We keep getting asked by university labs and technical colleges for an outdoor rover they can teach and do research with, something in the spirit of the planetary ones: six wheels, crawls over rough ground, stays steady enough for cameras. I want us to build it to order, about 40 a year, each for a single customer who will bolt on their own gear and change things. It's a mid-priced machine. Cost matters, but it mustn't feel like a toy.

It has to carry 20 kg on top and drive at 0.3 m/s on sand, grass, gravel and paving. With that load it should climb a 100 mm kerb and a 20° slope, and keep all six wheels down when any one of them rides over a 60 mm stone. I'd like 200 mm of clear height under the belly. It must roll through a 900 mm doorway, be no longer than 1.1 m, and stay under 1 m tall with its aerials up. Two people lift it into a van, so aim for 40 kg without payload. It will get caught in showers, but nobody will drive it into water.

Customers use the usual 85 x 56 mm single-board computer with holes at 58 x 49, so leave it a proper home. Our chargers are for 14.8 V lithium packs. An hour of normal driving per charge, please, and a pack change without tools. It needs a camera looking ahead, another with a view over the whole machine, a Wi-Fi link, lights for dusk, and a switch on the outside that kills the drive. Workshops at colleges are modest, so a worn motor should be an easy swap.

## Design

**What the ground asks of the wheels**

I expect about 45 kg empty, so with payload I design for 64.5 kg, or 633 N: 105 N a wheel if shared evenly. On 20° the pull is 633 × sin 20° = 216 N. At a 135 mm wheel radius that is 29 N·m, or 4.9 N·m for each of six wheels. The structural worst case is the whole weight on one side.

**Keeping six wheels down without springs**

Sprung wheels are the obvious choice. But if the springs sag 30 mm under load, a 60 mm stone roughly doubles that wheel's load, and the body bounces under the cameras. A rocker on each side, with a bogie pivoted at its rear, shares the load by levers instead. The axles lie 350 and 344 mm apart.

The middle wheel is the tight one. Its motor housing sits 59 mm below a rubber buffer on the belly. The body rises by about a quarter of the wheel's lift, so a 60 mm stone closes about 44 mm of that.

The rockers must swing in opposite senses so that the body keeps their mean pitch. A gear differential between the pivots would cross the opening above the electronics. I use a bar across the top, hinged at its centre and linked to a 142 mm crank on each rocker. At 25° of rocker swing the crank's tip moves 60 mm, which turns the bar 12° on its 285 mm arm. With 200 N at the lid's front edge, 199 mm ahead of the pivots, each link carries 200 × 199 / (2 × 142) = 140 N, little for a 10 kN rod end.

**Steering by the sides, and what it costs**

Steered corner wheels would add four pivots and four actuators. I run the two sides at different speeds instead. At 8.5 N·m a wheel pushes 63 N, so six at 393 mm give 148 N·m of turning moment. On paving with a grip of 1, the four end wheels resist with 4 × 105 × 0.347 = 146 N·m. That leaves no margin.

More torque doesn't help. Two wheels pushing 63 N each, 279 mm below the bogie pivot, make 35 N·m, and 36 N·m is enough to lift one of them. So the current limit in a turn on the spot is the rated one, and on grippy paving the rover turns in arcs.

**Six geared motors, each behind its own bearings**

One motor a side would need 15 N·m continuously and chains across swinging pivots. Six 45 mm planetary gearmotors give 8.5 N·m at 24 rpm, which is 0.34 m/s, and 15 N·m at peak.

A wheel put straight on the gearbox shaft would hang its load 91 mm out from the gearbox face. Instead, an aluminium hub runs in two 6804 bearings, 25 mm between centres, in a milled holder. The keyed shaft slides in the hub and brings only torque. At 15 N·m the key presses with 2.5 kN on about 31 mm² of hub, or 80 MPa.

The motor sits in a turned housing. With the wheel off, it draws off after four M4 screws and leaves the bearings in place.

The wheel is a foam-filled 270 mm tyre on a drum of 100 mm PVC pipe, its beads pinched between two 4 mm aluminium discs. It can't puncture and needs no mould.

**Pivots that let the cables through**

Each rocker turns on two 6906 bearings, 30 mm between centres. With the whole weight on one side, the outer one carries 633 × 178.5 / 30 = 3.8 kN, under its static rating of about 4.5 kN. The shaft is 30 mm outside with a 20 mm bore for three motor cables. At 94 N·m it sees 44 MPa.

Outside the body the cables run in corrugated sleeve, and those of the bogie's motors loop past its pivot. Inside, a nylon comb grips them so that the swing doesn't work their terminals.

The legs are 20 × 40 slotted profile between 5 mm cheek plates. If one front wheel carries its whole side, 317 N × 174 mm = 55 N·m at the cheek's edge, about 40 MPa in bending. The bogie hangs on a 12 mm stainless pin held on both sides, because scrubbing in a turn tries to tip it sideways.

**A body that customers can drill into, or not**

A folded tub would be lighter, but every new mount would need a new hole. A frame of 20 × 20 slotted profile takes a nut anywhere. The lid rests on three cross beams. All 200 N at the middle of one gives 21 N·m, or 29 MPa. Four M5 points in the top rails let heavy gear bridge the lid.

The walls are 1.5 mm powder-coated aluminium and the decks 2 mm. The lower rear edge leans in by 30° so that the rear motors swing past it.

The tall aerial stands on the rear deck and reaches 862 mm. On top of the camera post it would pass 1 m. The overview camera stands on the differential's hollow axle, and its cable drops through. The price is that it turns with the bar. The forward camera and a lamp share a head on a front mast.

**Power, boards and the stop**

A 14.8 V, 10 Ah pack feeds a 30 A fuse. Six motors at their 4.5 A limit take 27 A and the main board up to 3 A, so nothing is left over at peak. The motor driver and the main board are separate, stacked boards, and the computer stands beside the driver on its own 58 × 49 posts. The main switch on the rear deck is the stop: one pole cuts power, the other drops relays that short the motors.

**Making forty a year**

Nothing here justifies a mould. Profiles and tubes are sawn, and plates and panels laser-cut. The holes that centre bearing mounts and bogie hubs are bored afterwards. Round parts are turned, and the cranks, holders and mounts milled. The head, mast base, motor caps and cable combs are sintered nylon. Motors, tyres, bearings, rod ends, lamps, cameras and radio are bought.

**Building and mending it**

The frame comes first, then rear deck, differential, rocker bearings, electronics and walls. Suspension, links and wheels follow, then front deck, masts, bay cover, battery and lid. The rods set the deck level. Six M4 screws release a wheel. Two push latches free the lid, and the pack lifts straight out once its straps are open.

**Check against the brief**

- 20 kg payload: met for the lid's beams, 29 MPa against a yield of about 170 for 6063-T6. Not yet shown for the legs: the wheels stand 82 mm outside them, and the twist from that has to be worked out together with the bending.
- 0.3 m/s: met on firm ground, 0.34. Slip in sand is to be tested.
- 100 mm kerb: to be tested; I estimate 125 mm at peak torque.
- 20° slope: to be tested. The torque is there, 4.9 N·m against 8.5 rated, but the tyres also need a grip of tan 20° = 0.36, which loose sand may not give.
- 60 mm stone under any wheel: met. The middle wheel has about 75 mm, the others 150.
- 200 mm under the belly: met, 220 at the buffers. The motor units hang lower, at 104.
- 900 mm doorway: met at 876, only 12 mm a side.
- Length and height: met, 964 and 862 mm.
- 40 kg: missed. The estimate is 44.5 kg: body 17.4, bar 1.5, rockers 7.6, bogies 7.2, wheels 10.8. At least 4.5 kg must come out of wheels and body, plus what the brakes add; if that costs too much, would you accept the extra?
- Two-person lift: met by calculation for a steady lift, by the link rods at 218 N each. That bends a rod with 218 × 233 / 4 = 12.7 N·m, or 480 MPa at the thread core, so the rods are class 10.9 (940 MPa yield). Jerked to twice the load they would bend, and bare thread cuts hands, so each rod must get a smooth steel tube as a grip, stiff enough to take the bending.
- One hour per charge: to be tested. It needs an average under 10 A, brakes included; six motors at rated current would take 15.6 A.
- Pack change without tools: met with the lid clear, otherwise missed. A payload over it must come off first, and one bolted to the M5 points needs a key. Those four screws must become fixed studs with hand knobs, since a nut left loose could slide away under the deck; whether the knobs stay tight has to be tested.
- Showers: to be tested. The body has drains and louvres and isn't sealed.
- View over the whole machine: partly missed. The camera looks forward from the post, so it doesn't see the rear wheels and hardly the middle ones, and on rough ground it turns with the bar by up to 12°. It must move to a fixed post at the stern, above the aerial but under 1 m, and look steeply down, because the rear wheels stand right beside it; the lens angle that takes in all six has to be worked out.
- Motor swap: met, but the wheel comes off first, and the cable must be released under the motor's cap.
- Computer, 14.8 V charging, forward camera, Wi-Fi, lights and outside stop: met.
- Price: not costed. Parts and working hours must be added up before release, for rovers built singly to order at about forty a year.

A weak spot I can't accept: there is no friction brake, so without power the laden rover creeps at an estimated 25 mm/s on 20°. Each motor must get a spring-applied brake that holds at least 8.5 N·m at the wheel without power, since 4.9 would leave no margin; it adds length, mass and current, and the 30 A fuse and main switch, which motors and main board can already load in full, must be sized again for it. None of the changes I ask for is in the model below yet, and all of them must be before it is released, save for any extra weight you accept.

design.py (build123d, millimetres) builds the pieces and their assembly, and ends with product, the parts list, where each made piece names the folder of its shop programs. Its other words: bodies: what moves as one, the first standing still; joins: how the copies of a body hold; joints: a tree, each at 0 in the pose drawn; stops: copies that meet at the end of a range; loops: pins that close a linkage; rolls: how it runs on the floor; cables: drawn only; order: each copy with the way it comes from, and how far; show: about six seconds of the product at work; along: threaded on before the wire is fixed; bends: pressed aside as the other moves; carries: the load of its use; yearly: how many are made in a year; spec: the ratings, loads, sizes and flows of such a product; drives: what moves each axis; tools: tool points with their payload. Part 1 of 4:

FILE: design.py
"""Six-wheeled rocker-bogie rover. The nose points to -y, its left side to +x; the rocker pivots lie at y = 0."""

from collections import defaultdict
from math import atan2, cos, degrees, hypot, radians, sin, sqrt, tan

from build123d import *


CLEAR = {2.5: 2.7, 3: 3.4, 4: 4.5, 5: 5.5, 6: 6.6, 8: 9}  # clearance holes, ISO 273
PITCH = {2.5: 0.45, 3: 0.5, 4: 0.7, 5: 0.8, 6: 1, 8: 1.25, 10: 1.5}
LEAD_IN = 0.5
SEAT_PRESS, JOURNAL_FIT = 0.02, 0.01  # a bearing's seat is N7; a journal is this much over size (k5) if it turns, and under (h6) if it only swings
LASER_PLAY = 0.5  # of a laser-cut hole on what passes through it
BIG_WASHER = (5.3, 15, 1)  # ISO 7093 M5
SUNK_HEAD = {3: 6.72, 5: 11.2}  # ISO 10642
CLINCH_HOLE = 5.4  # for an M4 self-clinching nut

# Slotted profile, 20 series, slot 6
PROFILE, PROFILE_EDGE = 20, 1.5
SLOT, SLOT_LIP, SLOT_WIDE, SLOT_DEEP, SLOT_FLOOR, PROFILE_BORE = 6.2, 1.6, 11, 6, 5.8, 4.2  # no screw reaches more than 5 into a slot
PROFILE_VOID = 6  # between the two cores of the 20 x 40
HALF_PROFILE = PROFILE / 2

# Axes
TYRE_R = 135
PIVOT_Z = 357
FRONT_AXLE_Y = -275
ARM_SLOPE = 6.5  # the rocker's rear arm falls by this angle
HANGER_AT, HANGER_DROP = 254, 50  # bogie pivot, along and below the rear arm
BOGIE_SPAN = 172  # pivot to axle, fore and aft
CRANK = 142
BAR_Y, LINK_X = 233, 285
ROCKER_SWING = 25  # each way
# A front or rear wheel can rise 150 with all six on the ground; a middle wheel 75, where its motor housing meets the buffer under the belly.
BOGIE_SWING = (-18, 30)
BOGIE_Y = HANGER_AT * cos(radians(ARM_SLOPE)) - HANGER_DROP * sin(radians(ARM_SLOPE))
BOGIE_Z = PIVOT_Z - HANGER_AT * sin(radians(ARM_SLOPE)) - HANGER_DROP * cos(radians(ARM_SLOPE))
FRONT_REACH = hypot(FRONT_AXLE_Y, PIVOT_Z - TYRE_R)
FRONT_SLOPE = degrees(atan2(PIVOT_Z - TYRE_R, -FRONT_AXLE_Y))
BOGIE_REACH = hypot(BOGIE_SPAN, BOGIE_Z - TYRE_R)
BOGIE_SLOPE = degrees(atan2(BOGIE_Z - TYRE_R, BOGIE_SPAN))
BAR_Z = PIVOT_Z + CRANK

# Frame
FRAME_W, FRAME_L, UPRIGHT, DIAGONAL = 460, 690, 180, 100
FRONT = -275
TOP = PIVOT_Z + 90
HALF, REAR, BOTTOM = FRAME_W / 2, FRONT + FRAME_L, TOP - UPRIGHT - 2 * PROFILE
RAIL_X = HALF - HALF_PROFILE
CROSS_BEAM = FRAME_W - 2 * PROFILE
NOSE_RUN = DIAGONAL / sqrt(2)
NOSE = NOSE_RUN + PROFILE * (2 - sqrt(2))  # the nose's slope, over the frame's outer faces
NOSE_UPRIGHT = UPRIGHT - NOSE_RUN
BOTTOM_RAIL = FRAME_L - PROFILE - NOSE_RUN
UPRIGHT_Y = 70  # either side of the rocker pivot
DIFF_BEAM = 50  # either side of the differential's axle
FRONT_BEAM_Y, REAR_BEAM_Y = FRONT + HALF_PROFILE, REAR - HALF_PROFILE
STERN_SLOPE = 30  # the body's lower rear edge leans in by this angle, so that the rear motors swing past it
STERN_IN = PROFILE * tan(radians(STERN_SLOPE))
STERN_BEAM_Y = REAR_BEAM_Y - STERN_IN
BAY_BEAM_Y = REAR - BOTTOM_RAIL + HALF_PROFILE
MIDDLE_BEAM_Y = BAY_BEAM_Y + 210 + PROFILE
BATTERY_BEAM_Y = MIDDLE_BEAM_Y + 160 + PROFILE
LID_BEAM_Y, LATCH_DROP = 40, 20
BRACKET_W, BRACKET_T, BRACKET_HOLE = 17, 3, 12.5

PANEL, DECK_T, PANEL_BEND, PANEL_GAP = 1.5, 2, 2, 0.5
DECK = TOP + DECK_T
LID_FROM, LID_TO = -199, 152
SIDE_TOP_SCREWS, SIDE_BOTTOM_SCREWS = (FRONT_BEAM_Y, -102, 254, REAR_BEAM_Y), (-136, 141, 275)
SIDE_NOSE_DROP, SIDE_REAR_DROPS = 81, (81, 170)
NOSE_TOP_SCREWS, NOSE_SIDE_DROPS, SLOPE_SCREWS = (-200, 0, 111, 200), (30, 115), (22, 94)
BELLY_SCREWS = (-110, 0, 200, 340)
DRAINS, DRAIN_D = [(s * 195, y) for s in (1, -1) for y in (-135, 365)], 5
BUFFER_W, BUFFER_T, BUFFER_FROM, BUFFER_TO = 20, 5, 25, 165
REAR_SCREWS, REAR_DROPS = (-150, 0, 150), (60, 160)
VENT, VENT_HOLE, VENT_DEEP, VENT_X, VENT_Z = 72, 62.5, 8, 80, TOP - 85
FRONT_DECK_SCREWS = [(x, FRONT_BEAM_Y) for x in (-195, 40, 195)]
PAYLOAD_FRONT, PAYLOAD_REAR = ([(s * RAIL_X, y) for s in (1, -1)] for y in (-225, 175))  # M5 nuts in the top rails, fore and aft of the lid
REAR_DECK_SCREWS = [(s * x, y) for s in (1, -1) for x, y in ((RAIL_X, 215), (RAIL_X, 390), (70, REAR_BEAM_Y), (130, BAR_Y - DIFF_BEAM), (80, BAR_Y + DIFF_BEAM))]
LATCH_X, LATCH_EARS, LATCH_BUTTON, LATCH_H, LATCH_THREAD = CROSS_BEAM / 2 - BRACKET_HOLE, 18, 16, 16, 10
HAND_SLOT, HAND_SLOT_AT, PULL_DEEP = (90, 22), (150, -150), 20
CABLE_HOLE, GLAND, GLAND_H = 12.2, 12, 22
GROMMET_HOLE, GROMMET_BORE, GROMMET_D, GROMMET_FLANGE = 12, 8, 16, 2

# Body pivots
PLATE = 5
ROCKER_PLATE_W, ROCKER_PLATE_H, ROCKER_PLATE_SCREWS = 160, 130, (10, 45, 80, 117)
DIFF_PLATE_W, DIFF_PLATE_SCREWS = 130, (-50, 0, 50)
PLATE_BORE, MOUNT_SPIGOT = 52, (51.96, 2)  # one H7 bore centres both mounts of a pivot
MOUNT_L, MOUNT_W, MOUNT_CORNER, MOUNT_BOLT = 114, 76, 5, (45, 25)
OUTER_MOUNT = 14
INNER_MOUNT = PROFILE
PIVOT_BEARING = (30, 47, 9)  # 6906-2RS
MOUNT_SHOULDER, RING_SHOULDER = 43, 35
MOUNT_FACE = HALF + PLATE + OUTER_MOUNT
HUB_D, HUB_GAP = 58, 1
SHAFT_BORE, SHAFT_SPIGOT, SHAFT_PCD, SHAFT_END, SHAFT_NOSE, SHAFT_FLATS = 20, 26, 42, 184, (25, 8), 26
SHAFT_SCREWS = (0, 55, 125, 180, 235, 305)  # uneven, so that the flats can only lie level
SHAFT_CLIP, HUB_CLIP = (28.6, 1.6, 1.5, 3.5, 5, 4.2), (19, 1.3, 1.2, 2.6, 4, 3.6)  # DIN 471 30 and 20: groove, its width, thickness, back, lug, gap
END_PLAY = 0.3  # between collar and circlip, before the collar is pinched tight against its bearing
BOOT_GRIP, BOOT_L, BOOT_WALL = 7.5, 25, 2.5
COLLAR_R, COLLAR_T, COLLAR_EAR, COLLAR_SCREW, COLLAR_SLIT, COLLAR_LUG = 20, 12, (31, 24), 24, 1.5, (19, 47)
COLLAR_BOSS, RING_BOSS, COLLAR_FILLET, COLLAR_PLAY, COLLAR_RELIEF = 1, PLATE + 1, 5, 0.02, 3
STOP_PIN, STOP_PIN_L, STOP_PIN_R, STOP_SEAT_ANGLE = 10, 30, 40, 17

# Rockers and bogies
LEG_X, LEG_W, CHEEK = 311, 40, 5
LEG_IN, LEG_OUT = LEG_X - LEG_W / 2, LEG_X + LEG_W / 2
LEG_SHORT = 40  # a leg ends this far from its axle
FRONT_LEG_FROM, ARM_FROM, ARM_TO, BOGIE_LEG_FROM = 50, 38, 312, 26
ROCKER_SCREWS, ROCKER_CHEEK_REACH = (62, 88, 114), 130
BOGIE_SCREWS, BOGIE_CHEEK_REACH, BOGIE_CHEEK_TOP, BOGIE_CROTCH = (38, 56, 74), 86, (26, 22), 30
CHEEK_EDGE, CHEEK_CORNER, CHEEK_EYE = 12, 3, 50
CRANK_BLOCK, CRANK_SCREW, CRANK_BORE, CRANK_CORNER = 33, 24, 52, 6
CRANK_ROOT, CRANK_TIP_R, CRANK_TIP_T, CRANK_TAPER_TO = 29, 10, 16, 128
CRANK_POCKETS, CRANK_RIM, CRANK_WEB, CRANK_POCKET_R = ((40, 73), (82, 116)), 6, 6, 4.5
HANGER, STOP_PLATE, HANGER_WELL = 8, CHEEK + 1, (9.5, 3)
HANGER_BAND, HANGER_STEM, HANGER_SCREWS, HANGER_WINDOW = 58, 22, (-45, -15, 15, 45), (22, 16, 28)
STOP_REACH = 30
BOGIE_BEARING = (12, 28, 8)  # 6001-2RS
BOGIE_HUB_D, BOGIE_SPIGOT, BOGIE_HUB_BORE, SLEEVE_D = 40, 34, 24, 16
BOGIE_HUB_L = LEG_W + 2 * CHEEK
SLEEVE_BORE, SLEEVE_L = BOGIE_BEARING[0] + 0.2, BOGIE_HUB_L - 2 * BOGIE_BEARING[2]
PIN_HEAD, PIN_HEAD_T, PIN_FLATS = 20, 4, 17
PIN_SHANK, PIN_THREAD, PIN_RUN_OUT, PIN_L = 65, 10, 2.3, 82

# Wheel drives
MOTOR_FACE = 309
HOLDER_R, HOLDER_T, HOLDER_NECK, TAIL_T, TAIL_TO, TAIL_SCREWS, TAIL_FILLET = 31, 36, 56, 11, 96, (52, 69, 86), 10
TAIL_FROM = LEG_OUT - MOTOR_FACE
TAIL_CHEEK, TAIL_PLAY, TAIL_RELIEF, TAIL_SIDE_SCREW = 5, 0.1, 6, 80  # the tail is a channel that grips the leg against twist
HOUSING_FLANGE, HOUSING_D, HOUSING_L, CAN_D, CAN_L = 12, 56, 46, 52, 68
HOUSING_BORE, HOUSING_FLOOR, HOUSING_SPIGOT, HOUSING_RECESS, HOUSING_PLAY = 46, 7, (46, 2), (29, 4.2), 0.1
HOUSING_SCREW_R, HOUSING_TAPPED, HOUSING_SCREW_WELL = 26, 9.5, (7.5, 4)
GEARBOX_D, GEARBOX_L, MOTOR_D, MOTOR_BOSS, MOTOR_PCD, MOTOR_TAPPED, MOTOR_SCREW_WELL = 45, 50, 42, (25, 3), 35, 9, 8
MOTOR_SHAFT, MOTOR_SHAFT_TO, MOTOR_SHAFT_PLAY = 12, 27, 0.03
CARRIER_D, CARRIER_T, CARRIER_AT = 24, 5, -HOUSING_FLOOR - 20  # the last planet carrier, inside the gearbox
KEY, KEY_L, KEY_AT, KEY_SUNK, KEYWAY_TO = 4, 25, 13, 2.5, 7.8  # DIN 6885 A
ENCODER_D, ENCODER_L, CAP_SCREW_R = 22, 9, 16
CAP_L, CAP_WALL, CAP_ROUND, HOOD_R, HOOD_AT, HOOD_L = 14, 2, 6, 9, 33, 30
CAP_SPIGOT, CAP_GASKET, CAP_SQUEEZE, HOOD_SOCKET = (5, 1.5), 2, 0.4, 8
WHEEL_BEARING, HOLDER_LIP = (20, 32, 7), (29.2, 2)  # two 6804-2RS and their spacers in one seat; C3, as both rings are pressed
WHEEL_X, DISC_R, DISC_T, RIM_W = 393, 58, 4, 66
RIM_SCREW_R, RIM_SCREWS, HUB_SCREW_R, HUB_SCREWS = 42.5, 8, 17, 6
RIM_D, RIM_WALL, TYRE_BORE = 100, 5, 97.5  # a 4 inch rim, and the beads before they are stretched over it
WHEEL_HUB_D, WHEEL_HUB_WAIST, WHEEL_HUB_BORE, WHEEL_HUB_SHOULDER, WHEEL_HUB_LAND = 44, 32, 20, 23.5, 28
WHEEL_HUB_FROM, WHEEL_HUB_STEP, WHEEL_HUB_FLANGE, WHEEL_HUB_CONE = -1.5, 46, 15, 30  # the first two from the holder's inner face
PIVOT_V_RING, HUB_V_RING = (4.5, 3), (6, 4)  # fitted height and wall; a wheel hub takes a V-ring VA-28
WHEEL_HUB_TO = WHEEL_X + RIM_W / 2 - MOTOR_FACE
TYRE_W, CARCASS_R, RIB_R = 90, 120, 97
LUGS, LUG_FLARE = 16, 4
LUG_ROWS = [(-4, TYRE_R - 0.1, 14, 8), (6, TYRE_R - 0.1, 9, 11), (20, TYRE_R - 1, 3, 13), (33, TYRE_R - 4, -2.5, 13), (42, TYRE_R - 9, -3.5, 11)]  # across, radius, angle, width
WHEEL_TURN = {"front": 55, "middle": 58, "rear": 74}
MOTOR_CABLE, SLEEVE_CABLE = 6.5, 10  # a motor's power pair and encoder cores in one jacket, and the corrugated sleeve over it outside the body
TIE_W, TIE_T, MOTOR_TIE_AT = 3.6, 1, 60

# Differential
BAR_FROM, BAR_TO = 40, LINK_X - 14
CENTRE_PLATE_L, CENTRE_SCREWS = 224, (58, 80, 102)
END_PLATE, END_PLATE_FROM, END_SCREWS = 4, 226, (238, 258)
CLAMP_L, CLAMP_W, CLAMP_LUG, CLAMP_GAP, CLAMP_TAPS, CLAMP_PINCH = 76, 46, 38, 1, (30, 13), 19
AXLE_TOP_D, AXLE_PROUD, AXLE_BORE = 25, 3, 9
DIFF_TOP = TOP + PLATE + OUTER_MOUNT
AXLE_FOOT = TOP - INNER_MOUNT - RING_BOSS - COLLAR_T - 1
BALL_W, BALL_D, EYE_D, EYE_W, ROD_END_L, ROD_L = 12, 15.88, 22, 9, 36, 190
SPACER_D, SPACER_BORE, SPACER_EDGE = 12, 8.2, 0.3
CRANK_SPACER = LEG_X - CRANK_TIP_T / 2 - LINK_X - BALL_W / 2
BAR_SPACER = (PROFILE - BALL_W) / 2

# Masts, antennas and lamps
POST_D, POST_WALL, POST_L, POST_FOOT, POST_SET = 12, 2, 270, DIFF_TOP + 4, 7
CAMERA_CABLE, BUNG_L = 4, 10
FORK_W, FORK_D, FORK_T, FORK_ARM, FORK_SOCKET, FORK_RISE, FORK_GUSSET = 56, 24, 5, 16, (20, 13), 39, 9
CAMERA_W, CAMERA_D = 38, 22
MAST_AT, MAST_D, MAST_WALL = (-113, -285), 25, 1.5
BASE_R, BASE_BELOW, BASE_ABOVE, BASE_NOSE, BASE_BLEND = 56, 50, 24, (36, 66), 8
BASE_SHELF, BASE_SCREW_X, MAST_CABLE_Y = 8, (-31, -12, 12, 31), -244
FOOT_SCREW_ANGLES, FOOT_SCREW_DROP = (0, -67, -113, 180, 113, 67), 9  # the rear two
FOOT_SKIRT, FOOT_CONE, FOOT_H, FOOT_NECK, FOOT_PIN_ANGLE, FOOT_PIN_DROP = 15, 40, 52, 19, -34, 5
FOOT_SPIGOT, FOOT_SEAT = 13, 8
PRINT_WALL, PRINT_PLAY, PILOT = 3, 0.3, 2.3
HEAD_Z, HEAD_R, HEAD_FROM, HEAD_TO = 750, 44, -42, 165
HEAD_FLAT, HEAD_FLAT_FROM, HEAD_FLAT_TO, HEAD_RAMP = 39, 52, 157, 6
HEAD_NECK_R, HEAD_NECK_DROP = 18, 75
HEAD_SEAT, HEAD_PIN_DROP, HEAD_CAP_SPIGOT = 44, 62, 14
HEAD_CAMERA_X, HEAD_CAMERA_D, HEAD_RECESS, HEAD_LAMP_X, HEAD_LAMP_D, HEAD_BEZEL = 86, 21, 29, 136, 28, 33
MAST_FROM, MAST_TO = TOP + BASE_ABOVE + FOOT_SEAT, HEAD_Z - HEAD_SEAT
RADIO_AT, RADIO_FOOT, RADIO, RADIO_THREAD = (0, 359), (56, 50, 18), (36, 34, 97), 20
ANTENNA_D, ANTENNA_L, N_PLUG = 19, 268, 30
BACKING, BACKING_Y = (160, 94, 3), (BAR_Y + DIFF_BEAM + REAR_BEAM_Y) / 2  # under the radio
RADOME_WALL, FEED_BORE = 2, 4
WHIP_AT, WHIP_L, SMA = (162, 384), 170, 6.35
MARKER_X, AMBER_Y, RED_Y, MARKER_D, MARKER_THREAD = 166, -224, 316, 30, 10
LAMP_X, LAMP_Z, LAMP, LAMP_LUG, LAMP_PIVOT = 131, 245, (92, 48, 34), (26, 7), (10, 32)
LAMP_CABLE_X, LAMP_CABLE_AT = 103, 72  # behind the lamp, and down the slope
STIRRUP_T = 2

# Electrics
PACK_VOLTS = 14.8
SHEET, FLOOR_Z = 2, BOTTOM + PROFILE + 2
BAY_HALF, BAY_SCREW_X = 130, 100
COVER_T, COVER_BEND, COVER_HALF, COVER_H, COVER_FLANGE, COVER_FROM, COVER_TO = 1.5, 2, 103, 80, 24, -150, 14
COVER_SCREWS = [(s * 118, y) for s in (1, -1) for y in (-130, -6)]
COVER_FANS = [(-45, -100), (45, -100)]
FAN, FAN_T, FAN_PITCH = 40, 10, 32
BOARD_T, BOARD_W, MAIN_L, DRIVER_L, BOARD_EDGE, BOARD_HOLE = 2, 160, 130, 70, 5, 3.2
BOARD_REAR, LOW_POST, HIGH_POST = 5, 10, 20  # the boards' origin is the middle of their rear edge
DRIVER_HOLES = [(s * (BOARD_W / 2 - BOARD_EDGE), y) for s in (1, -1) for y in (-BOARD_EDGE, BOARD_EDGE - DRIVER_L)]
MAIN_FRONT_HOLES = [(s * (BOARD_W / 2 - BOARD_EDGE), BOARD_EDGE - MAIN_L) for s in (1, -1)]
COMPUTER_AT, COMPUTER, COMPUTER_T, COMPUTER_PITCH = (-34, -100), (85, 56), 1.6, (58, 49)
COMPUTER_HOLES = [(COMPUTER_AT[0] + i * COMPUTER_PITCH[0] / 2, COMPUTER_AT[1] + j * COMPUTER_PITCH[1] / 2) for i in (1, -1) for j in (1, -1)]
DRIVER_FAN_AT = (-1, -42)
DRIVER_FAN_HOLES = [(DRIVER_FAN_AT[0] + s * FAN_PITCH / 2, DRIVER_FAN_AT[1] + s * FAN_PITCH / 2) for s in (1, -1)]
CHANNEL_X = {"rear": 28, "middle": 43, "front": 58}  # motor terminals on the driver's rear edge
ENCODER_Y, RIBBON_Y, COMPUTER_PLUG = -54, -35, (-73, -100)
FRONT_PLUGS = {"right fan": -50, "headlights": -38, "head lamp": -26, "right amber": -15, "left fan": 44, "left amber": 56}  # main board
REAR_PLUGS = {"right speaker": -58, "right red": -34, "radio": -22, "left red": 34, "left speaker": 58}
DRIVER_FAN_PLUG, FEED_X, STOP_X = (6, -64), 14.5, -14.5  # the main board's feed and the stop's socket lie on the rear edges
MAIN_Z = FLOOR_Z + LOW_POST
DRIVER_Z = MAIN_Z + BOARD_T + HIGH_POST
TERMINAL_Z = DRIVER_Z + BOARD_T + 5.5  # where the motor cables enter their terminals
COMB_Y, COMB_W, COMB_T, COMB_LEG, COMB_SCREWS = 24, 12, 7, 68, (83, 94)
TRAY_HALF, TRAY_SCREW_X = 200, 170
BATTERY, BATTERY_AT, STRAP_W, STRAP_T, STRAP_OFFSET = (150, 60, 42), (112, 106), 20, 1.5, 38  # it lifts straight out under the lid
PACK_PLUG, PACK_PLUG_X, XT60_POLE = (8, 16, 16), -65, 3.6
DUCT, DUCT_WALL, DUCT_FROM, DUCT_SCREWS, DUCT_ACCESS = (60, 40, 210), 2, 100, (25, 105), 9
FUSE_AT, SPEAKER_AT, SPEAKER = (-42, 160), (172, 185), (40, 70, 30)
SWITCH_AT, SWITCH_THREAD, SWITCH_THREAD_L, SWITCH_DEEP, SWITCH_TABS = (-110, 365), 22, 16, 37, 5.5  # 22 mm panel push button, M22 x 1
SWITCH_HOLE = SWITCH_THREAD + LASER_PLAY
SWITCH_POLES, CHARGE_AT = (-3.5, 3.5), (-160, TOP - 60)  # the charging socket has the switches' thread
BUTTON_X, BUTTON_BRACKET, BUTTON_RISE = -168, (44, 32, 46), 60  # width, foot and shelf

X, Y, Z = Vector(1, 0, 0), Vector(0, 1, 0), Vector(0, 0, 1)
ON_FLOOR = (Align.CENTER, Align.CENTER, Align.MIN)
HANGING = (Align.CENTER, Align.CENTER, Align.MAX)


def polar(r, angle, offset=0):
    """The point r along a direction, and offset to its left."""
    c, s = cos(radians(angle)), sin(radians(angle))
    return (r * c - offset * s, r * s + offset * c)


def ring(r, count, start=0):
    return [polar(r, start + 360 * k / count) for k in range(count)]


def corners(x, y):
    return [(i * x, j * y) for i in (1, -1) for j in (1, -1)]


def holes(points, d):
    """Round holes in the sketch that is open."""
    with Locations(*points):
        Circle(d / 2, mode=Mode.SUBTRACT)


def turned(section):
    """A piece of revolution about z, from its (radius, z) section."""
    with BuildPart() as piece:
        with BuildSketch(Plane.XZ):
            Polygon(*section, align=None)
        revolve(axis=Axis.Z)
    return piece.part


def sleeve(bore, outside, length, edge=0):
    with BuildPart() as piece:
        Cylinder(outside / 2, length, align=ON_FLOOR)
        Cylinder(bore / 2, length, align=ON_FLOOR, mode=Mode.SUBTRACT)
        if edge:
            chamfer(piece.edges().filter_by(GeomType.CIRCLE), edge)
    return piece.part


# ---------------------------------------------------------------- slotted profile

def profile_section(cells):
    """20 x 20 with one cell, 40 x 20 with two."""
    lip, floor = HALF_PROFILE - SLOT_LIP, HALF_PROFILE - SLOT_DEEP
    flank = [(SLOT / 2, HALF_PROFILE), (SLOT / 2, lip), (SLOT_WIDE / 2, lip), (SLOT_WIDE / 2, floor + (SLOT_WIDE - SLOT_FLOOR) / 2), (SLOT_FLOOR / 2, floor)]
    cores = [(k - (cells - 1) / 2) * PROFILE for k in range(cells)]
    slots = [Location((x, 0), a) for x in cores for a in (0, 180)] + [Location((cores[0], 0), 90), Location((cores[-1], 0), -90)]
    with BuildSketch() as section:
        RectangleRounded(cells * PROFILE, PROFILE, PROFILE_EDGE)
        with Locations(*slots):
            Polygon(*[(-x, y) for x, y in flank], *flank[::-1], align=None, mode=Mode.SUBTRACT)
        holes([(x, 0) for x in cores], PROFILE_BORE)
        if cells == 2:
            RectangleRounded(PROFILE_VOID, PROFILE - 2 * SLOT_LIP - 1, 1, mode=Mode.SUBTRACT)
    return section.sketch


def profile(length, cells=1):
    section = profile_section(cells)
    with BuildPart() as bar:
        extrude(section, amount=length, dir=(0, 0, 1))
    return bar.part


CUT_LIST = {  # length, cells
    "Top rail": (FRAME_L, 1), "Bottom rail": (BOTTOM_RAIL, 1), "Upright": (UPRIGHT, 1), "Nose upright": (NOSE_UPRIGHT, 1),
    "Diagonal": (DIAGONAL, 1), "Cross beam": (CROSS_BEAM, 1), "Bar half": (BAR_TO - BAR_FROM, 1),
    "Front leg": (FRONT_REACH - FRONT_LEG_FROM - LEG_SHORT, 2), "Rear arm": (ARM_TO - ARM_FROM, 2), "Bogie leg": (BOGIE_REACH - BOGIE_LEG_FROM - LEG_SHORT, 2),
}


def make_top_rail():
    return profile(*CUT_LIST["Top rail"])


def make_bottom_rail():
    """y points down; the rear end is sawn to the stern's slope."""
    bar = profile(*CUT_LIST["Bottom rail"])
    with BuildPart() as rail:
        add(bar)
        split(bisect_by=Plane((0, -HALF_PROFILE, BOTTOM_RAIL), z_dir=Z.rotate(Axis.X, -STERN_SLOPE)), keep=Keep.BOTTOM)
    return rail.part


def make_upright():
    return profile(*CUT_LIST["Upright"])


def make_nose_upright():
    return profile(*CUT_LIST["Nose upright"])


def make_diagonal():
    return profile(*CUT_LIST["Diagonal"])


def make_cross_beam():
    return profile(*CUT_LIST["Cross beam"])


def make_bar_half():
    return profile(*CUT_LIST["Bar half"])


def make_front_leg():
    return profile(*CUT_LIST["Front leg"])


def make_rear_arm():
    return profile(*CUT_LIST["Rear arm"])


def make_bogie_leg():
    return profile(*CUT_LIST["Bogie leg"])


# ---------------------------------------------------------------- panels

SLOPE_L = NOSE * sqrt(2)
SLOPE_DOWN, SLOPE_OUT = Vector(0, 1, -1).normalized(), Vector(0, -1, -1).normalized()
KNEE = Vector(0, FRONT, BOTTOM + NOSE)


def on_slope(x, down):
    """A point on the outer face of the sloping nose."""
    return KNEE + X * x + SLOPE_DOWN * down + SLOPE_OUT * PANEL


DIAGONAL_MIDDLE = KNEE + SLOPE_DOWN * SLOPE_L / 2 - SLOPE_OUT * HALF_PROFILE
SIDE_SCREWS = ([(y, TOP - HALF_PROFILE) for y in SIDE_TOP_SCREWS] + [(y, BOTTOM + HALF_PROFILE) for y in SIDE_BOTTOM_SCREWS]
               + [(REAR_BEAM_Y, TOP - d) for d in SIDE_REAR_DROPS] + [(FRONT_BEAM_Y, TOP - SIDE_NOSE_DROP), (DIAGONAL_MIDDLE.Y, DIAGONAL_MIDDLE.Z)])
NOSE_SCREWS = [(x, TOP - HALF_PROFILE) for x in NOSE_TOP_SCREWS] + [(s * RAIL_X, TOP - d) for s in (1, -1) for d in NOSE_SIDE_DROPS]
NOSE_SLOPE_SCREWS = [(s * RAIL_X, d) for s in (1, -1) for d in SLOPE_SCREWS]
FLOOR_SCREWS = [(s * RAIL_X, y) for s in (1, -1) for y in BELLY_SCREWS] + [(0, BAY_BEAM_Y), (0, STERN_BEAM_Y)]
REAR_PANEL_SCREWS = [(x, TOP - HALF_PROFILE) for x in REAR_SCREWS] + [(s * RAIL_X, TOP - d) for s in (1, -1) for d in REAR_DROPS]
LAMP_AXLE = Vector(0, FRONT - PANEL + LAMP_PIVOT[0], LAMP_Z + LAMP_PIVOT[1])
STIRRUP_AT, STIRRUP_H = (LAMP_AXLE - KNEE).dot(SLOPE_DOWN), (LAMP_AXLE - KNEE).dot(SLOPE_OUT) - PANEL
PAN_SLOPE_HOLES = ([(x, d, CLEAR[4]) for x, d in NOSE_SLOPE_SCREWS] + [(s * LAMP_X, STIRRUP_AT, CLEAR[5]) for s in (1, -1)]
                   + [(s * LAMP_CABLE_X, LAMP_CABLE_AT, CABLE_HOLE) for s in (1, -1)])
PAN_LINE = [(FRONT, TOP - BOTTOM), (FRONT, NOSE), (FRONT + NOSE, 0), (REAR - STERN_IN, 0)]
STERN_FOLD = PROFILE - PANEL_GAP / sin(radians(STERN_SLOPE))  # the rear panel's folded edge stands a panel gap off the rails' ends
REAR_LINE = [(TOP - BOTTOM, 0), (STERN_FOLD, 0), (0, -STERN_FOLD * tan(radians(STERN_SLOPE)))]
BASE_SCREWS = [(MAST_AT[0] + x, FRONT_BEAM_Y) for x in BASE_SCREW_X]
LATCH_SCREWS = [(s * LATCH_X, -UPRIGHT_Y + e * LATCH_EARS) for s in (1, -1) for e in (1, -1)]


def make_side_panel():
    """About the rocker pivot: x runs aft, y up."""
    notch = ROCKER_PLATE_W / 2 + PANEL_GAP, TOP - ROCKER_PLATE_H - PANEL_GAP
    outline = [(FRONT, TOP), (FRONT, BOTTOM + NOSE), (FRONT + NOSE, BOTTOM), (REAR - STERN_IN, BOTTOM), (REAR, BOTTOM + PROFILE), (REAR, TOP),
               (notch[0], TOP), notch, (-notch[0], notch[1]), (-notch[0], TOP)]
    with BuildPart() as panel:
        with BuildSketch():
            Polygon(*[(y, z - PIVOT_Z) for y, z in outline], align=None)
            holes([(y, z - PIVOT_Z) for y, z in SIDE_SCREWS], CLEAR[4])
        extrude(amount=PANEL)
    return panel.part


def folded(line, thickness, radius):
    """The section of a folded sheet: line is its face on one side, the sheet lies to the right of it."""
    ways = [(Vector(b) - Vector(a)).normalized() for a, b in zip(line, line[1:])]
    rights = [Vector(w.Y, -w.X) for w in ways]
    other = [Vector(p) + (a + b) * thickness / (1 + a.dot(b)) for p, a, b in zip(line, rights[:1] + rights, rights + rights[-1:])]
    with BuildSketch() as section:
        Polygon(*other, *line[::-1], align=None)
        for k in range(1, len(line) - 1):
            radii = (radius, radius + thickness) if ways[k - 1].cross(ways[k]).Z > 0 else (radius + thickness, radius)
            for corner, r in zip((line[k], other[k]), radii):
                fillet(section.vertices().sort_by_distance(corner)[0], r)
    return section.sketch


def make_belly_pan():
    """Nose, slope and floor in one sheet; the origin lies on the floor's inner face, under the rocker pivots."""
    down = Vector(0, 0, BOTTOM)
    section = Plane.YZ * folded(PAN_LINE, PANEL, PANEL_BEND)
    with BuildPart() as pan:
        extrude(section, amount=HALF, both=True)
        with Locations(*[Plane((x, FRONT - PANEL, z - BOTTOM), z_dir=-Y) for x, z in NOSE_SCREWS], *[Plane((x, y, -PANEL), z_dir=-Z) for x, y in FLOOR_SCREWS]):
            Hole(CLEAR[4] / 2, PANEL + 1)
        with Locations(*DRAINS):
            Hole(DRAIN_D / 2, PANEL + 1)
        for x, along, d in PAN_SLOPE_HOLES:
            with Locations(Plane(on_slope(x, along) - down, z_dir=SLOPE_OUT)):
                Hole(d / 2, PANEL + 1)
    return pan.part


def make_rear_panel():
    """Seen from behind: x points to the rover's right. Its lower edge is folded in, which also stiffens it."""
    section = Plane.YZ * folded(REAR_LINE, PANEL, PANEL_BEND)
    with BuildPart() as panel:
        extrude(section, amount=HALF, both=True)
        with BuildSketch():
            with Locations(*[(x, z - BOTTOM) for x, z in REAR_PANEL_SCREWS]):
                Circle(CLEAR[4] / 2)
            with Locations((-CHARGE_AT[0], CHARGE_AT[1] - BOTTOM)):
                Circle(SWITCH_HOLE / 2)
            with Locations(*[(s * VENT_X, VENT_Z - BOTTOM) for s in (1, -1)]):
                Rectangle(VENT_HOLE, VENT_HOLE)
        extrude(amount=PANEL, mode=Mode.SUBTRACT)
    return panel.part


def deck_strip(front, rear):
    with Locations((0, (front + rear) / 2)):
        RectangleRounded(FRAME_W + 2 * PANEL, rear - front, 1)


def make_front_deck():
    with BuildPart() as deck:
        with BuildSketch():
            deck_strip(FRONT - PANEL, LID_FROM - PANEL_GAP)
            holes(FRONT_DECK_SCREWS, CLEAR[4])
            holes(BASE_SCREWS + PAYLOAD_FRONT, CLEAR[5])
            holes([(s * MARKER_X, AMBER_Y) for s in (1, -1)], MARKER_THREAD + 0.5)
            holes([(MAST_AT[0], MAST_CABLE_Y)], GROMMET_HOLE)
        extrude(amount=DECK_T)
    return deck.part


def make_lid():
    with BuildPart() as lid:
        with BuildSketch():
            deck_strip(LID_FROM, LID_TO)
            holes(LATCH_SCREWS, CLEAR[4])
            holes([(s * LATCH_X, -UPRIGHT_Y) for s in (1, -1)], LATCH_BUTTON + 0.5)
            with Locations(*[(s * HAND_SLOT_AT[0], HAND_SLOT_AT[1]) for s in (1, -1)]):
                SlotOverall(*HAND_SLOT, mode=Mode.SUBTRACT)
        extrude(amount=DECK_T)
    return lid.part


def make_rear_deck():
    with BuildPart() as deck:
        with BuildSketch():
            deck_strip(LID_TO + PANEL_GAP, REAR + PANEL)
            with Locations((0, BAR_Y)):
                RectangleRounded(DIFF_PLATE_W + 2 * PANEL_GAP, 2 * DIFF_BEAM + PROFILE + 2 * PANEL_GAP, 3, mode=Mode.SUBTRACT)
            holes(REAR_DECK_SCREWS, CLEAR[4])
            holes(PAYLOAD_REAR, CLEAR[5])
            holes([(s * MARKER_X, RED_Y) for s in (1, -1)], MARKER_THREAD + 0.5)
            holes([RADIO_AT], RADIO_THREAD + 0.5)
            holes([SWITCH_AT], SWITCH_HOLE)
            holes([WHIP_AT], CLEAR[6])
        extrude(amount=DECK_T)
    return deck.part


# ---------------------------------------------------------------- body pivots

MOUNT_BOLTS = corners(*MOUNT_BOLT)
ROCKER_PLATE_HOLES = [(s * UPRIGHT_Y, TOP - PIVOT_Z - d) for s in (1, -1) for d in ROCKER_PLATE_SCREWS] + [(0, TOP - PIVOT_Z - HALF_PROFILE)]
DIFF_PLATE_HOLES = [(x, s * DIFF_BEAM) for s in (1, -1) for x in DIFF_PLATE_SCREWS]
SHAFT_HOLES = [polar(SHAFT_PCD / 2, a) for a in SHAFT_SCREWS]
STOP_SEATS, STOP_PINS = ([polar(STOP_PIN_R, s * a - 90) for s in (1, -1)] for a in (STOP_SEAT_ANGLE, STOP_SEAT_ANGLE + ROCKER_SWING))
SHAFT_TAPPED = 14


def make_rocker_plate():
    with BuildPart() as plate:
        with BuildSketch():
            with Locations((0, TOP - PIVOT_Z - ROCKER_PLATE_H / 2)):
                RectangleRounded(ROCKER_PLATE_W, ROCKER_PLATE_H, 1.5)
            holes(ROCKER_PLATE_HOLES, CLEAR[5])
            holes(MOUNT_BOLTS, CLEAR[8])
            holes([(0, 0)], PLATE_BORE)
        extrude(amount=PLATE)
    return plate.part


def make_differential_plate():
    with BuildPart() as plate:
        with BuildSketch():
            RectangleRounded(DIFF_PLATE_W, 2 * DIFF_BEAM + PROFILE, 3)
            holes(MOUNT_BOLTS, CLEAR[8])
            holes([(0, 0)], PLATE_BORE)
        extrude(amount=PLATE)
        with Locations(*[(x, y, PLATE) for x, y in DIFF_PLATE_HOLES]):
            CounterSinkHole(CLEAR[5] / 2, SUNK_HEAD[5] / 2, counter_sink_angle=90)
    return plate.part


def mount_outline():
    with BuildSketch() as outline:
        Rectangle(MOUNT_L, MOUNT_W)
        chamfer(outline.vertices(), MOUNT_CORNER)
    return outline.sketch


def bearing_mount(thickness, pins=()):
    """z = 0 lies on the plate, and the spigot below it enters the plate's bore."""
    _, seat, depth = PIVOT_BEARING
    outline = mount_outline()
    with BuildPart() as mount:
        extrude(outline, amount=thickness)
        Cylinder(MOUNT_SPIGOT[0] / 2, MOUNT_SPIGOT[1], align=HANGING)
        chamfer(mount.edges().group_by(Axis.Z)[0], LEAD_IN)
        with Locations((0, 0, thickness)):
            CounterBoreHole(MOUNT_SHOULDER / 2, (seat - SEAT_PRESS) / 2, depth)
        chamfer(mount.edges().filter_by(GeomType.CIRCLE).group_by(Axis.Z)[-1], LEAD_IN)
        with Locations(*MOUNT_BOLTS):
            Hole(CLEAR[8] / 2)
        for pin in pins:
            with Locations(pin):
                Hole((STOP_PIN - SEAT_PRESS) / 2)
    return mount.part


def make_outer_mount():
    return bearing_mount(OUTER_MOUNT)


def make_inner_mount():
    """The two at the rockers take stop pins; the differential's goes without."""
    return bearing_mount(INNER_MOUNT, STOP_PINS)


SHAFT_FACE = LEG_IN - CHEEK - MOUNT_FACE
COLLAR_FACE = HALF - INNER_MOUNT - MOUNT_FACE
FLATS_TO, SHAFT_GROOVE_TO = COLLAR_FACE + LEAD_IN, COLLAR_FACE - COLLAR_BOSS - COLLAR_T - END_PLAY


def rocker_shaft_section():
    """z = 0 bears on the outer bearing. The motor cables run through the bore."""
    journal, end, tip, c = (PIVOT_BEARING[0] - JOURNAL_FIT) / 2, SHAFT_END - MOUNT_FACE, SHAFT_FACE + CHEEK - LEAD_IN, LEAD_IN
    nose, neck = SHAFT_NOSE[0] / 2, end + SHAFT_NOSE[1]
    return [(SHAFT_BORE / 2 + 1, end), (nose - c, end), (nose, end + c), (nose, neck), (journal - c, neck), (journal, neck + c), (journal, 0),
            (RING_SHOULDER / 2, 0), (RING_SHOULDER / 2, HUB_GAP), (HUB_D / 2 - c, HUB_GAP), (HUB_D / 2, HUB_GAP + c), (HUB_D / 2, SHAFT_FACE - c), (HUB_D / 2 - c, SHAFT_FACE), (SHAFT_SPIGOT / 2, SHAFT_FACE),
            (SHAFT_SPIGOT / 2, tip - c), (SHAFT_SPIGOT / 2 - c, tip), (SHAFT_BORE / 2 + 1, tip), (SHAFT_BORE / 2, tip - 1), (SHAFT_BORE / 2, end + 1)]


def make_rocker_shaft():
    with BuildPart() as shaft:
        with BuildSketch(Plane.XZ):
            Polygon(*rocker_shaft_section(), align=None)
            with Locations((SHAFT_CLIP[0] / 2, SHAFT_GROOVE_TO)):
                Rectangle(HUB_D, SHAFT_CLIP[1], align=(Align.MIN, Align.MAX), mode=Mode.SUBTRACT)
        revolve(axis=Axis.Z)
        with Locations(*[(0, s * (SHAFT_FLATS + HUB_D) / 2, FLATS_TO) for s in (1, -1)]):
            Box(HUB_D, HUB_D, HUB_D, align=HANGING, mode=Mode.SUBTRACT)  # flats for the stop collar
        with Locations(*[(x, y, SHAFT_FACE) for x, y in SHAFT_HOLES]):
            Hole(5 / 2, SHAFT_TAPPED)  # M5
    return shaft.part


def collar_outline(lug):
    """A ring with two ears for its pinch screw, and a lug that swings between the stop pins."""
    with BuildSketch() as outline:
        Circle(COLLAR_R)
        Rectangle(*COLLAR_EAR, align=(Align.MIN, Align.CENTER))
        if lug:
            Rectangle(*COLLAR_LUG, align=(Align.CENTER, Align.MAX))
        fillet([v for v in outline.vertices() if abs(hypot(v.X, v.Y) - COLLAR_R) < 0.01 and abs(v.Y) > 1], COLLAR_FILLET)
        fillet([v for v in outline.vertices() if hypot(v.X, v.Y) > COLLAR_EAR[0]], 2)
    return outline.sketch


COLLAR_BORE, COLLAR_FLATS = PIVOT_BEARING[0] + COLLAR_PLAY, SHAFT_FLATS + 2 * COLLAR_PLAY
COLLAR_CORNERS = corners(sqrt(COLLAR_BORE ** 2 - COLLAR_FLATS ** 2) / 2, COLLAR_FLATS / 2)


def collar_bore(flats):
    with BuildSketch() as bore:
        Circle(COLLAR_BORE / 2)
        if flats:
            Rectangle(2 * COLLAR_BORE, COLLAR_FLATS, mode=Mode.INTERSECT)
    return bore.sketch


def collar(boss, lug):
    """z = 0 bears on the bearing's inner ring; the collar lies below."""
    outline, bore = Pos(0, 0, -boss) * collar_outline(lug), collar_bore(lug)
    with BuildPart() as piece:
        extrude(outline, amount=COLLAR_T, dir=(0, 0, -1))
        Cylinder(RING_SHOULDER / 2, boss, align=HANGING)
        extrude(bore, amount=boss + COLLAR_T, dir=(0, 0, -1), mode=Mode.SUBTRACT)
        chamfer([edge for end in (0, -1) for edge in piece.faces().sort_by(Axis.Z)[end].inner_wires()[0].edges()], LEAD_IN)
        if lug:
            with Locations(*COLLAR_CORNERS):
                Hole(COLLAR_RELIEF / 2)
            with Locations(*STOP_SEATS):
                Hole(STOP_PIN / 2)
        Box(COLLAR_EAR[0] + 1, COLLAR_SLIT, 4 * COLLAR_T, align=(Align.MIN, Align.CENTER, Align.CENTER), mode=Mode.SUBTRACT)
        with Locations(Plane((COLLAR_SCREW, 0, -boss - COLLAR_T / 2), z_dir=Y)):
            Cylinder(CLEAR[5] / 2, COLLAR_EAR[1] / 2, align=ON_FLOOR, mode=Mode.SUBTRACT)
            Cylinder(5 / 2, COLLAR_EAR[1] / 2, align=HANGING, mode=Mode.SUBTRACT)  # M5
    return piece.part


def make_stop_collar():
    return collar(COLLAR_BOSS, True)


def make_axle_ring():
    return collar(RING_BOSS, False)


# ---------------------------------------------------------------- rockers and bogies

FRONT_WAY, ARM_WAY = 180 + FRONT_SLOPE, -ARM_SLOPE
BOGIE_WAYS = (180 + BOGIE_SLOPE, -BOGIE_SLOPE)
CRANK_HOLES = corners(CRANK_SCREW, CRANK_SCREW)
CRANK_TAPPED = 13
ROCKER_LEG_HOLES = [polar(r, way) for way in (FRONT_WAY, ARM_WAY) for r in ROCKER_SCREWS]
BOGIE_LEG_HOLES = [polar(r, way) for way in BOGIE_WAYS for r in BOGIE_SCREWS]
HANGER_HOLES = [(x, HANGER_DROP) for x in HANGER_SCREWS]


def rocker_cheek(eye, shaft_holes):
    """About the rocker pivot: x runs aft, y up."""
    b, r, e = CRANK_BLOCK, ROCKER_CHEEK_REACH, CHEEK_EDGE
    with BuildPart() as cheek:
        with BuildSketch() as outline:
            Polygon((b, b), (-b, b), (-b - 3, b / 2), polar(r, FRONT_WAY, -e), polar(r, FRONT_WAY, e), (-b / 6, -b - 5),
                    polar(r + e, ARM_WAY, -e - 4), polar(r + e, ARM_WAY, e), align=None)
            fillet(outline.vertices(), CHEEK_CORNER)
            holes(CRANK_HOLES + ROCKER_LEG_HOLES + shaft_holes, CLEAR[5])
            holes([(0, 0)], eye)
        extrude(amount=CHEEK)
    return cheek.part


def make_outer_cheek():
    return rocker_cheek(CHEEK_EYE, [])


def make_inner_cheek():
    return rocker_cheek(SHAFT_SPIGOT + LASER_PLAY, SHAFT_HOLES)


def crank_half_width(height):
    return CRANK_ROOT + (CRANK_TIP_R - CRANK_ROOT) * (height - CRANK_BLOCK) / (CRANK - CRANK_BLOCK)


def crank_outline():
    b = CRANK_BLOCK
    with BuildSketch() as outline:
        with BuildLine():
            Polyline((-CRANK_TIP_R, CRANK), (-CRANK_ROOT, b), (-b, b - 4), (-b, -b), (b, -b), (b, b - 4), (CRANK_ROOT, b), (CRANK_TIP_R, CRANK))
            ThreePointArc((CRANK_TIP_R, CRANK), (0, CRANK + CRANK_TIP_R), (-CRANK_TIP_R, CRANK))
        make_face()
        fillet(outline.vertices().group_by(Axis.Y)[0], CRANK_CORNER)
        fillet([v for v in outline.vertices() if abs(v.Y - b) < 0.01], 9)
    return outline.sketch


def crank_pockets():
    with BuildSketch() as pockets:
        for low, high in CRANK_POCKETS:
            a, b = crank_half_width(low) - CRANK_RIM, crank_half_width(high) - CRANK_RIM
            Polygon((-a, low), (a, low), (b, high), (-b, high), align=None)
        fillet(pockets.vertices(), CRANK_POCKET_R)
    return pockets.sketch


def make_crank():
    """The rocker's centre block and the tapered lever that rises from it; z = 0 is its middle plane."""
    outline, pockets = crank_outline(), crank_pockets()
    with BuildPart() as crank:
        extrude(outline, amount=LEG_W / 2, both=True)
        for s in (1, -1):
            with BuildSketch(Plane.YZ):
                Polygon((CRANK_BLOCK, s * LEG_W / 2), (CRANK_TAPER_TO, s * CRANK_TIP_T / 2), (2 * CRANK, s * CRANK_TIP_T / 2), (2 * CRANK, s * LEG_W / 2), align=None)
            extrude(amount=2 * CRANK_BLOCK, both=True, mode=Mode.SUBTRACT)
            extrude(Pos(0, 0, s * CRANK_WEB / 2) * pockets, amount=LEG_W, dir=(0, 0, s), mode=Mode.SUBTRACT)
            with Locations(*[Plane((x, y, s * LEG_W / 2), z_dir=Z * s) for x, y in CRANK_HOLES]):
                Hole(5 / 2, CRANK_TAPPED)  # M5
        Hole(CRANK_BORE / 2)
        with Locations((0, CRANK)):
            Hole(SPACER_BORE / 2)
    return crank.part


def make_bogie_cheek():
    """About the bogie pivot. Its top edge meets the stop plate."""
    fore, aft = BOGIE_WAYS
    (a, h), r, e = BOGIE_CHEEK_TOP, BOGIE_CHEEK_REACH, CHEEK_EDGE
    with BuildPart() as cheek:
        with BuildSketch() as outline:
            Polygon((a, h), (-a, h), polar(r, fore, -e), polar(r, fore, e), (0, -BOGIE_CROTCH), polar(r, aft, -e), polar(r, aft, e), align=None)
            fillet(outline.vertices(), CHEEK_CORNER)
            holes(BOGIE_LEG_HOLES, CLEAR[5])
            holes([(0, 0)], BOGIE_SPIGOT)  # bored H7
        extrude(amount=CHEEK)
    return cheek.part


def make_hanger():
    """About the bogie pivot, x along the rear arm; z = 0 lies on the stop plate."""
    wide, high, at = HANGER_WINDOW
    with BuildPart() as hanger:
        with BuildSketch() as outline:
            with Locations((0, HANGER_DROP)):
                Rectangle(2 * HANGER_BAND, PROFILE + 4)
            Rectangle(2 * HANGER_STEM, HANGER_DROP, align=(Align.CENTER, Align.MIN))
            Circle(HANGER_STEM)
            fillet([v for v in outline.vertices() if v.Y > 1], 4)
            with Locations((0, at)):
                RectangleRounded(wide, high, 4, mode=Mode.SUBTRACT)
            holes([(0, 0)], BOGIE_BEARING[0])
        extrude(amount=HANGER)
        with Locations(*[(x, y, HANGER) for x, y in HANGER_HOLES]):
            CounterBoreHole(CLEAR[5] / 2, HANGER_WELL[0] / 2, HANGER_WELL[1])
    return hanger.part


def make_stop_plate():
    """Packs the hanger off the arm. The two faces of its point lie flat on the bogie cheek at the ends of the swing."""
    h, under = BOGIE_CHEEK_TOP[1], HANGER_DROP - HALF_PROFILE
    fore, aft = (90 + ARM_SLOPE + swing for swing in BOGIE_SWING)
    point = polar(h / cos(radians(aft - fore) / 2), (fore + aft) / 2)
    fore_end = (-STOP_REACH, (h + STOP_REACH * cos(radians(fore))) / sin(radians(fore)))
    aft_end = ((h - under * sin(radians(aft))) / cos(radians(aft)), under)
    with BuildPart() as plate:
        with BuildSketch() as outline:
            Polygon((-HANGER_BAND, under + PROFILE), (-HANGER_BAND, under), (-STOP_REACH, under), fore_end, point, aft_end,
                    (HANGER_BAND, under), (HANGER_BAND, under + PROFILE), align=None)
            fillet(outline.vertices(), CHEEK_CORNER)
            holes(HANGER_HOLES, CLEAR[5])
        extrude(amount=STOP_PLATE)
    return plate.part


def bogie_hub_section():
    _, seat, depth = BOGIE_BEARING
    end, bore, spigot, c = BOGIE_HUB_L / 2, (seat - SEAT_PRESS) / 2, BOGIE_SPIGOT / 2 - 0.02, LEAD_IN
    half = [(BOGIE_HUB_D / 2, LEG_W / 2), (spigot, LEG_W / 2), (spigot, end - c), (spigot - c, end),
            (bore + c, end), (bore, end - c), (bore, end - depth), (BOGIE_HUB_BORE / 2, end - depth)]
    return [(r, -z) for r, z in half[::-1]] + half


def make_bogie_hub():
    return turned(bogie_hub_section())


def make_bearing_sleeve():
    return sleeve(SLEEVE_BORE, SLEEVE_D, SLEEVE_L, SPACER_EDGE)

def bogie_pin_section():
    shank, thread, c = BOGIE_BEARING[0] / 2 - 0.01, PIN_THREAD / 2, LEAD_IN
    return [(0, -PIN_L), (thread - 1, -PIN_L), (thread, 1 - PIN_L), (thread, -PIN_SHANK), (shank - c, -PIN_SHANK), (shank, c - PIN_SHANK), (shank, 0),
            (PIN_HEAD / 2, 0), (PIN_HEAD / 2, PIN_HEAD_T - c), (PIN_HEAD / 2 - c, PIN_HEAD_T), (0, PIN_HEAD_T)]


def make_bogie_pin():
    with BuildPart() as pin:
        with BuildSketch(Plane.XZ):
            Polygon(*bogie_pin_section(), align=None)
        revolve(axis=Axis.Z)
        Box(2 * PIN_HEAD, PIN_FLATS, 3 * PIN_L, mode=Mode.INTERSECT)  # spanner flats
    return pin.part


# ---------------------------------------------------------------- wheel drives

MOTOR_HOLES, HOUSING_HOLES = ring(MOTOR_PCD / 2, 4), ring(HOUSING_SCREW_R, 4, 45)
MOTOR_END = -HOUSING_L - CAN_L
HOUSING_END, HOUSING_NOSE = MOTOR_END + CAP_GASKET - CAP_SQUEEZE, HOUSING_SPIGOT[1] - HOUSING_PLAY
TAIL_HOLES, TAIL_HALF = [(x, 0) for x in TAIL_SCREWS], HALF_PROFILE + TAIL_CHEEK
TAIL_SIDE_HOLES = [Plane((TAIL_SIDE_SCREW, s * TAIL_HALF, TAIL_FROM - HALF_PROFILE), z_dir=Y * s) for s in (1, -1)]
TAIL_RELIEFS = [(LEG_SHORT + TAIL_RELIEF / 3, s * (HALF_PROFILE - TAIL_RELIEF / 3)) for s in (1, -1)]
SEAT_FROM, SEAT_TO = HOUSING_SPIGOT[1], HOLDER_T - HOLDER_LIP[1]
RIM_HOLES, HUB_HOLES = ring(RIM_SCREW_R, RIM_SCREWS), ring(HUB_SCREW_R, HUB_SCREWS)
HUB_TAPPED = 10
CAP_HOLES = [(0, CAP_SCREW_R), (0, -CAP_SCREW_R)]


def holder_outline():
    """A teardrop round the axle, with a tail along the leg."""
    reach = hypot(HOLDER_NECK, TAIL_HALF)
    x, y = polar(HOLDER_R, degrees(atan2(TAIL_HALF, HOLDER_NECK) + atan2(sqrt(reach ** 2 - HOLDER_R ** 2), HOLDER_R)))
    with BuildSketch() as outline:
        with BuildLine():
            Polyline((x, -y), (HOLDER_NECK, -TAIL_HALF), (TAIL_TO, -TAIL_HALF), (TAIL_TO, TAIL_HALF), (HOLDER_NECK, TAIL_HALF), (x, y))
            ThreePointArc((x, y), (-HOLDER_R, 0), (x, -y))
        make_face()
        fillet([v for v in outline.vertices() if abs(v.X - HOLDER_NECK) < 0.01], TAIL_FILLET)
        fillet(outline.vertices().group_by(Axis.X)[-1], 2)
    return outline.sketch


def make_motor_holder():
    """z = 0 takes the motor housing; x points up the leg, which lies in the tail's channel and butts on its end."""
    seat, outline = (WHEEL_BEARING[1] - SEAT_PRESS) / 2, holder_outline()
    with BuildPart() as holder:
        extrude(outline, amount=TAIL_FROM + TAIL_T)
        Cylinder(HOLDER_R, HOLDER_T, align=ON_FLOOR)
        with Locations((LEG_SHORT, 0, 0)):
            Box(TAIL_TO, PROFILE + TAIL_PLAY, TAIL_FROM, align=(Align.MIN, Align.CENTER, Align.MIN), mode=Mode.SUBTRACT)
        with Locations(*TAIL_RELIEFS):
            Cylinder(TAIL_RELIEF / 2, TAIL_FROM, align=ON_FLOOR, mode=Mode.SUBTRACT)
        with BuildSketch(Plane.XZ):
            Polygon((0, 0), (HOUSING_SPIGOT[0] / 2, 0), (HOUSING_SPIGOT[0] / 2, SEAT_FROM), (seat + LEAD_IN, SEAT_FROM), (seat, SEAT_FROM + LEAD_IN), (seat, SEAT_TO),
                    (HOLDER_LIP[0] / 2, SEAT_TO), (HOLDER_LIP[0] / 2, HOLDER_T), (0, HOLDER_T), align=None)
        revolve(axis=Axis.Z, mode=Mode.SUBTRACT)
        with Locations(*[(x, y, HOLDER_T) for x, y in HOUSING_HOLES]):
            CounterBoreHole(CLEAR[4] / 2, HOUSING_SCREW_WELL[0] / 2, HOUSING_SCREW_WELL[1])
        with Locations(*[(x, y, TAIL_FROM + TAIL_T) for x, y in TAIL_HOLES]):
            CounterSinkHole(CLEAR[5] / 2, SUNK_HEAD[5] / 2, counter_sink_angle=90)
        with Locations(*TAIL_SIDE_HOLES):
            CounterSinkHole(CLEAR[5] / 2, SUNK_HEAD[5] / 2, TAIL_CHEEK, 90)
    return holder.part


def motor_housing_section():
    """z = 0 lies on the holder. The spigot keeps the bearings in their seat, and the gearbox stands on the floor inside."""
    spigot, pilot, bore, floor, c = (HOUSING_SPIGOT[0] - HOUSING_PLAY) / 2, (MOTOR_BOSS[0] + HOUSING_PLAY / 2) / 2, HOUSING_BORE / 2, HOUSING_NOSE - HOUSING_RECESS[1], LEAD_IN
    return [(CAN_D / 2, HOUSING_END), (CAN_D / 2, -HOUSING_L), (HOUSING_D / 2 - c, -HOUSING_L), (HOUSING_D / 2, c - HOUSING_L), (HOUSING_D / 2, -HOUSING_FLANGE),
            (HOLDER_R - c, -HOUSING_FLANGE), (HOLDER_R, c - HOUSING_FLANGE), (HOLDER_R, 0), (spigot, 0), (spigot, HOUSING_NOSE - c), (spigot - c, HOUSING_NOSE),
            (HOUSING_RECESS[0] / 2, HOUSING_NOSE), (HOUSING_RECESS[0] / 2, floor), (pilot, floor), (pilot, -HOUSING_FLOOR),
            (bore, -HOUSING_FLOOR), (bore, HOUSING_END + c), (bore + c, HOUSING_END)]


def make_motor_housing():
    """The bright cup that shuts the gearmotor in. Its four screws lie outside the hub, so that it draws off with the motor and leaves the bearings be."""
    with BuildPart() as housing:
        with BuildSketch(Plane.XZ):
            Polygon(*motor_housing_section(), align=None)
        revolve(axis=Axis.Z)
        with Locations(*[(x, y, HOUSING_NOSE) for x, y in MOTOR_HOLES]):
            CounterBoreHole(CLEAR[4] / 2, MOTOR_SCREW_WELL / 2, HOUSING_RECESS[1], HOUSING_NOSE + HOUSING_FLOOR)
        with Locations(*HOUSING_HOLES):
            Cylinder(4 / 2, HOUSING_TAPPED, align=HANGING, mode=Mode.SUBTRACT)  # M4
    return housing.part


SPACER_L = SEAT_TO - SEAT_FROM - 2 * WHEEL_BEARING[2]
WHEEL_SPACER = (HOLDER_LIP[0], WHEEL_BEARING[1] - 0.2, SPACER_L)  # between the outer rings
HUB_SPACER = (WHEEL_BEARING[0] + 0.1, WHEEL_HUB_SHOULDER, SPACER_L)  # between the inner rings


def make_wheel_spacer():
    return sleeve(*WHEEL_SPACER)


def make_hub_spacer():
    return sleeve(*HUB_SPACER)


WAIST_FROM, WAIST_TO = WHEEL_HUB_TO - RIM_W + 4, WHEEL_HUB_TO - WHEEL_HUB_FLANGE


def wheel_hub_section():
    """z is measured from the holder's inner face. Cones lead the wheel's inner disc over the end and both ways over the waist."""
    journal, big, waist, bore, c = (WHEEL_BEARING[0] + JOURNAL_FIT) / 2, WHEEL_HUB_D / 2, WHEEL_HUB_WAIST / 2, (MOTOR_SHAFT + MOTOR_SHAFT_PLAY) / 2, LEAD_IN
    run, land, lead = 1 / tan(radians(WHEEL_HUB_CONE)), HOLDER_T + HUB_V_RING[0], 1.5
    return [(bore + c, WHEEL_HUB_FROM), (journal - c, WHEEL_HUB_FROM), (journal, WHEEL_HUB_FROM + c), (journal, SEAT_TO), (WHEEL_HUB_SHOULDER / 2, SEAT_TO),
            (WHEEL_HUB_SHOULDER / 2, SEAT_TO + 1), (WHEEL_HUB_LAND / 2, SEAT_TO + 1), (WHEEL_HUB_LAND / 2, land), (big - 1, land), (big, land + 1),
            (big, WAIST_FROM), (waist, WAIST_FROM + (big - waist) * run), (waist, WAIST_TO - (big - waist) * run), (big, WAIST_TO),
            (big, WHEEL_HUB_TO - lead * run), (big - lead, WHEEL_HUB_TO),
            (WHEEL_HUB_BORE / 2, WHEEL_HUB_TO), (WHEEL_HUB_BORE / 2, WHEEL_HUB_STEP), (bore, WHEEL_HUB_STEP), (bore, WHEEL_HUB_FROM + c)]


def make_wheel_hub():
    """Its shoulder and circlip alone locate it; the gearbox's keyed shaft slides in the bore and only turns it."""
    with BuildPart() as hub:
        with BuildSketch(Plane.XZ):
            Polygon(*wheel_hub_section(), align=None)
            with Locations((HUB_CLIP[0] / 2, SEAT_FROM)):
                Rectangle(WHEEL_HUB_D, HUB_CLIP[1], align=(Align.MIN, Align.MAX), mode=Mode.SUBTRACT)
        revolve(axis=Axis.Z)
        with Locations((0, 0, WHEEL_HUB_FROM)):
            Box(KEYWAY_TO, KEY, WHEEL_HUB_STEP - WHEEL_HUB_FROM, align=(Align.MIN, Align.CENTER, Align.MIN), mode=Mode.SUBTRACT)
        with Locations(*[(x, y, WHEEL_HUB_TO) for x, y in HUB_HOLES]):
            Hole(4 / 2, HUB_TAPPED)  # M4
    return hub.part


def make_outer_disc():
    with BuildPart() as disc:
        with BuildSketch():
            Circle(DISC_R)
            holes(RIM_HOLES + HUB_HOLES, CLEAR[4])
        extrude(amount=DISC_T)
    return disc.part
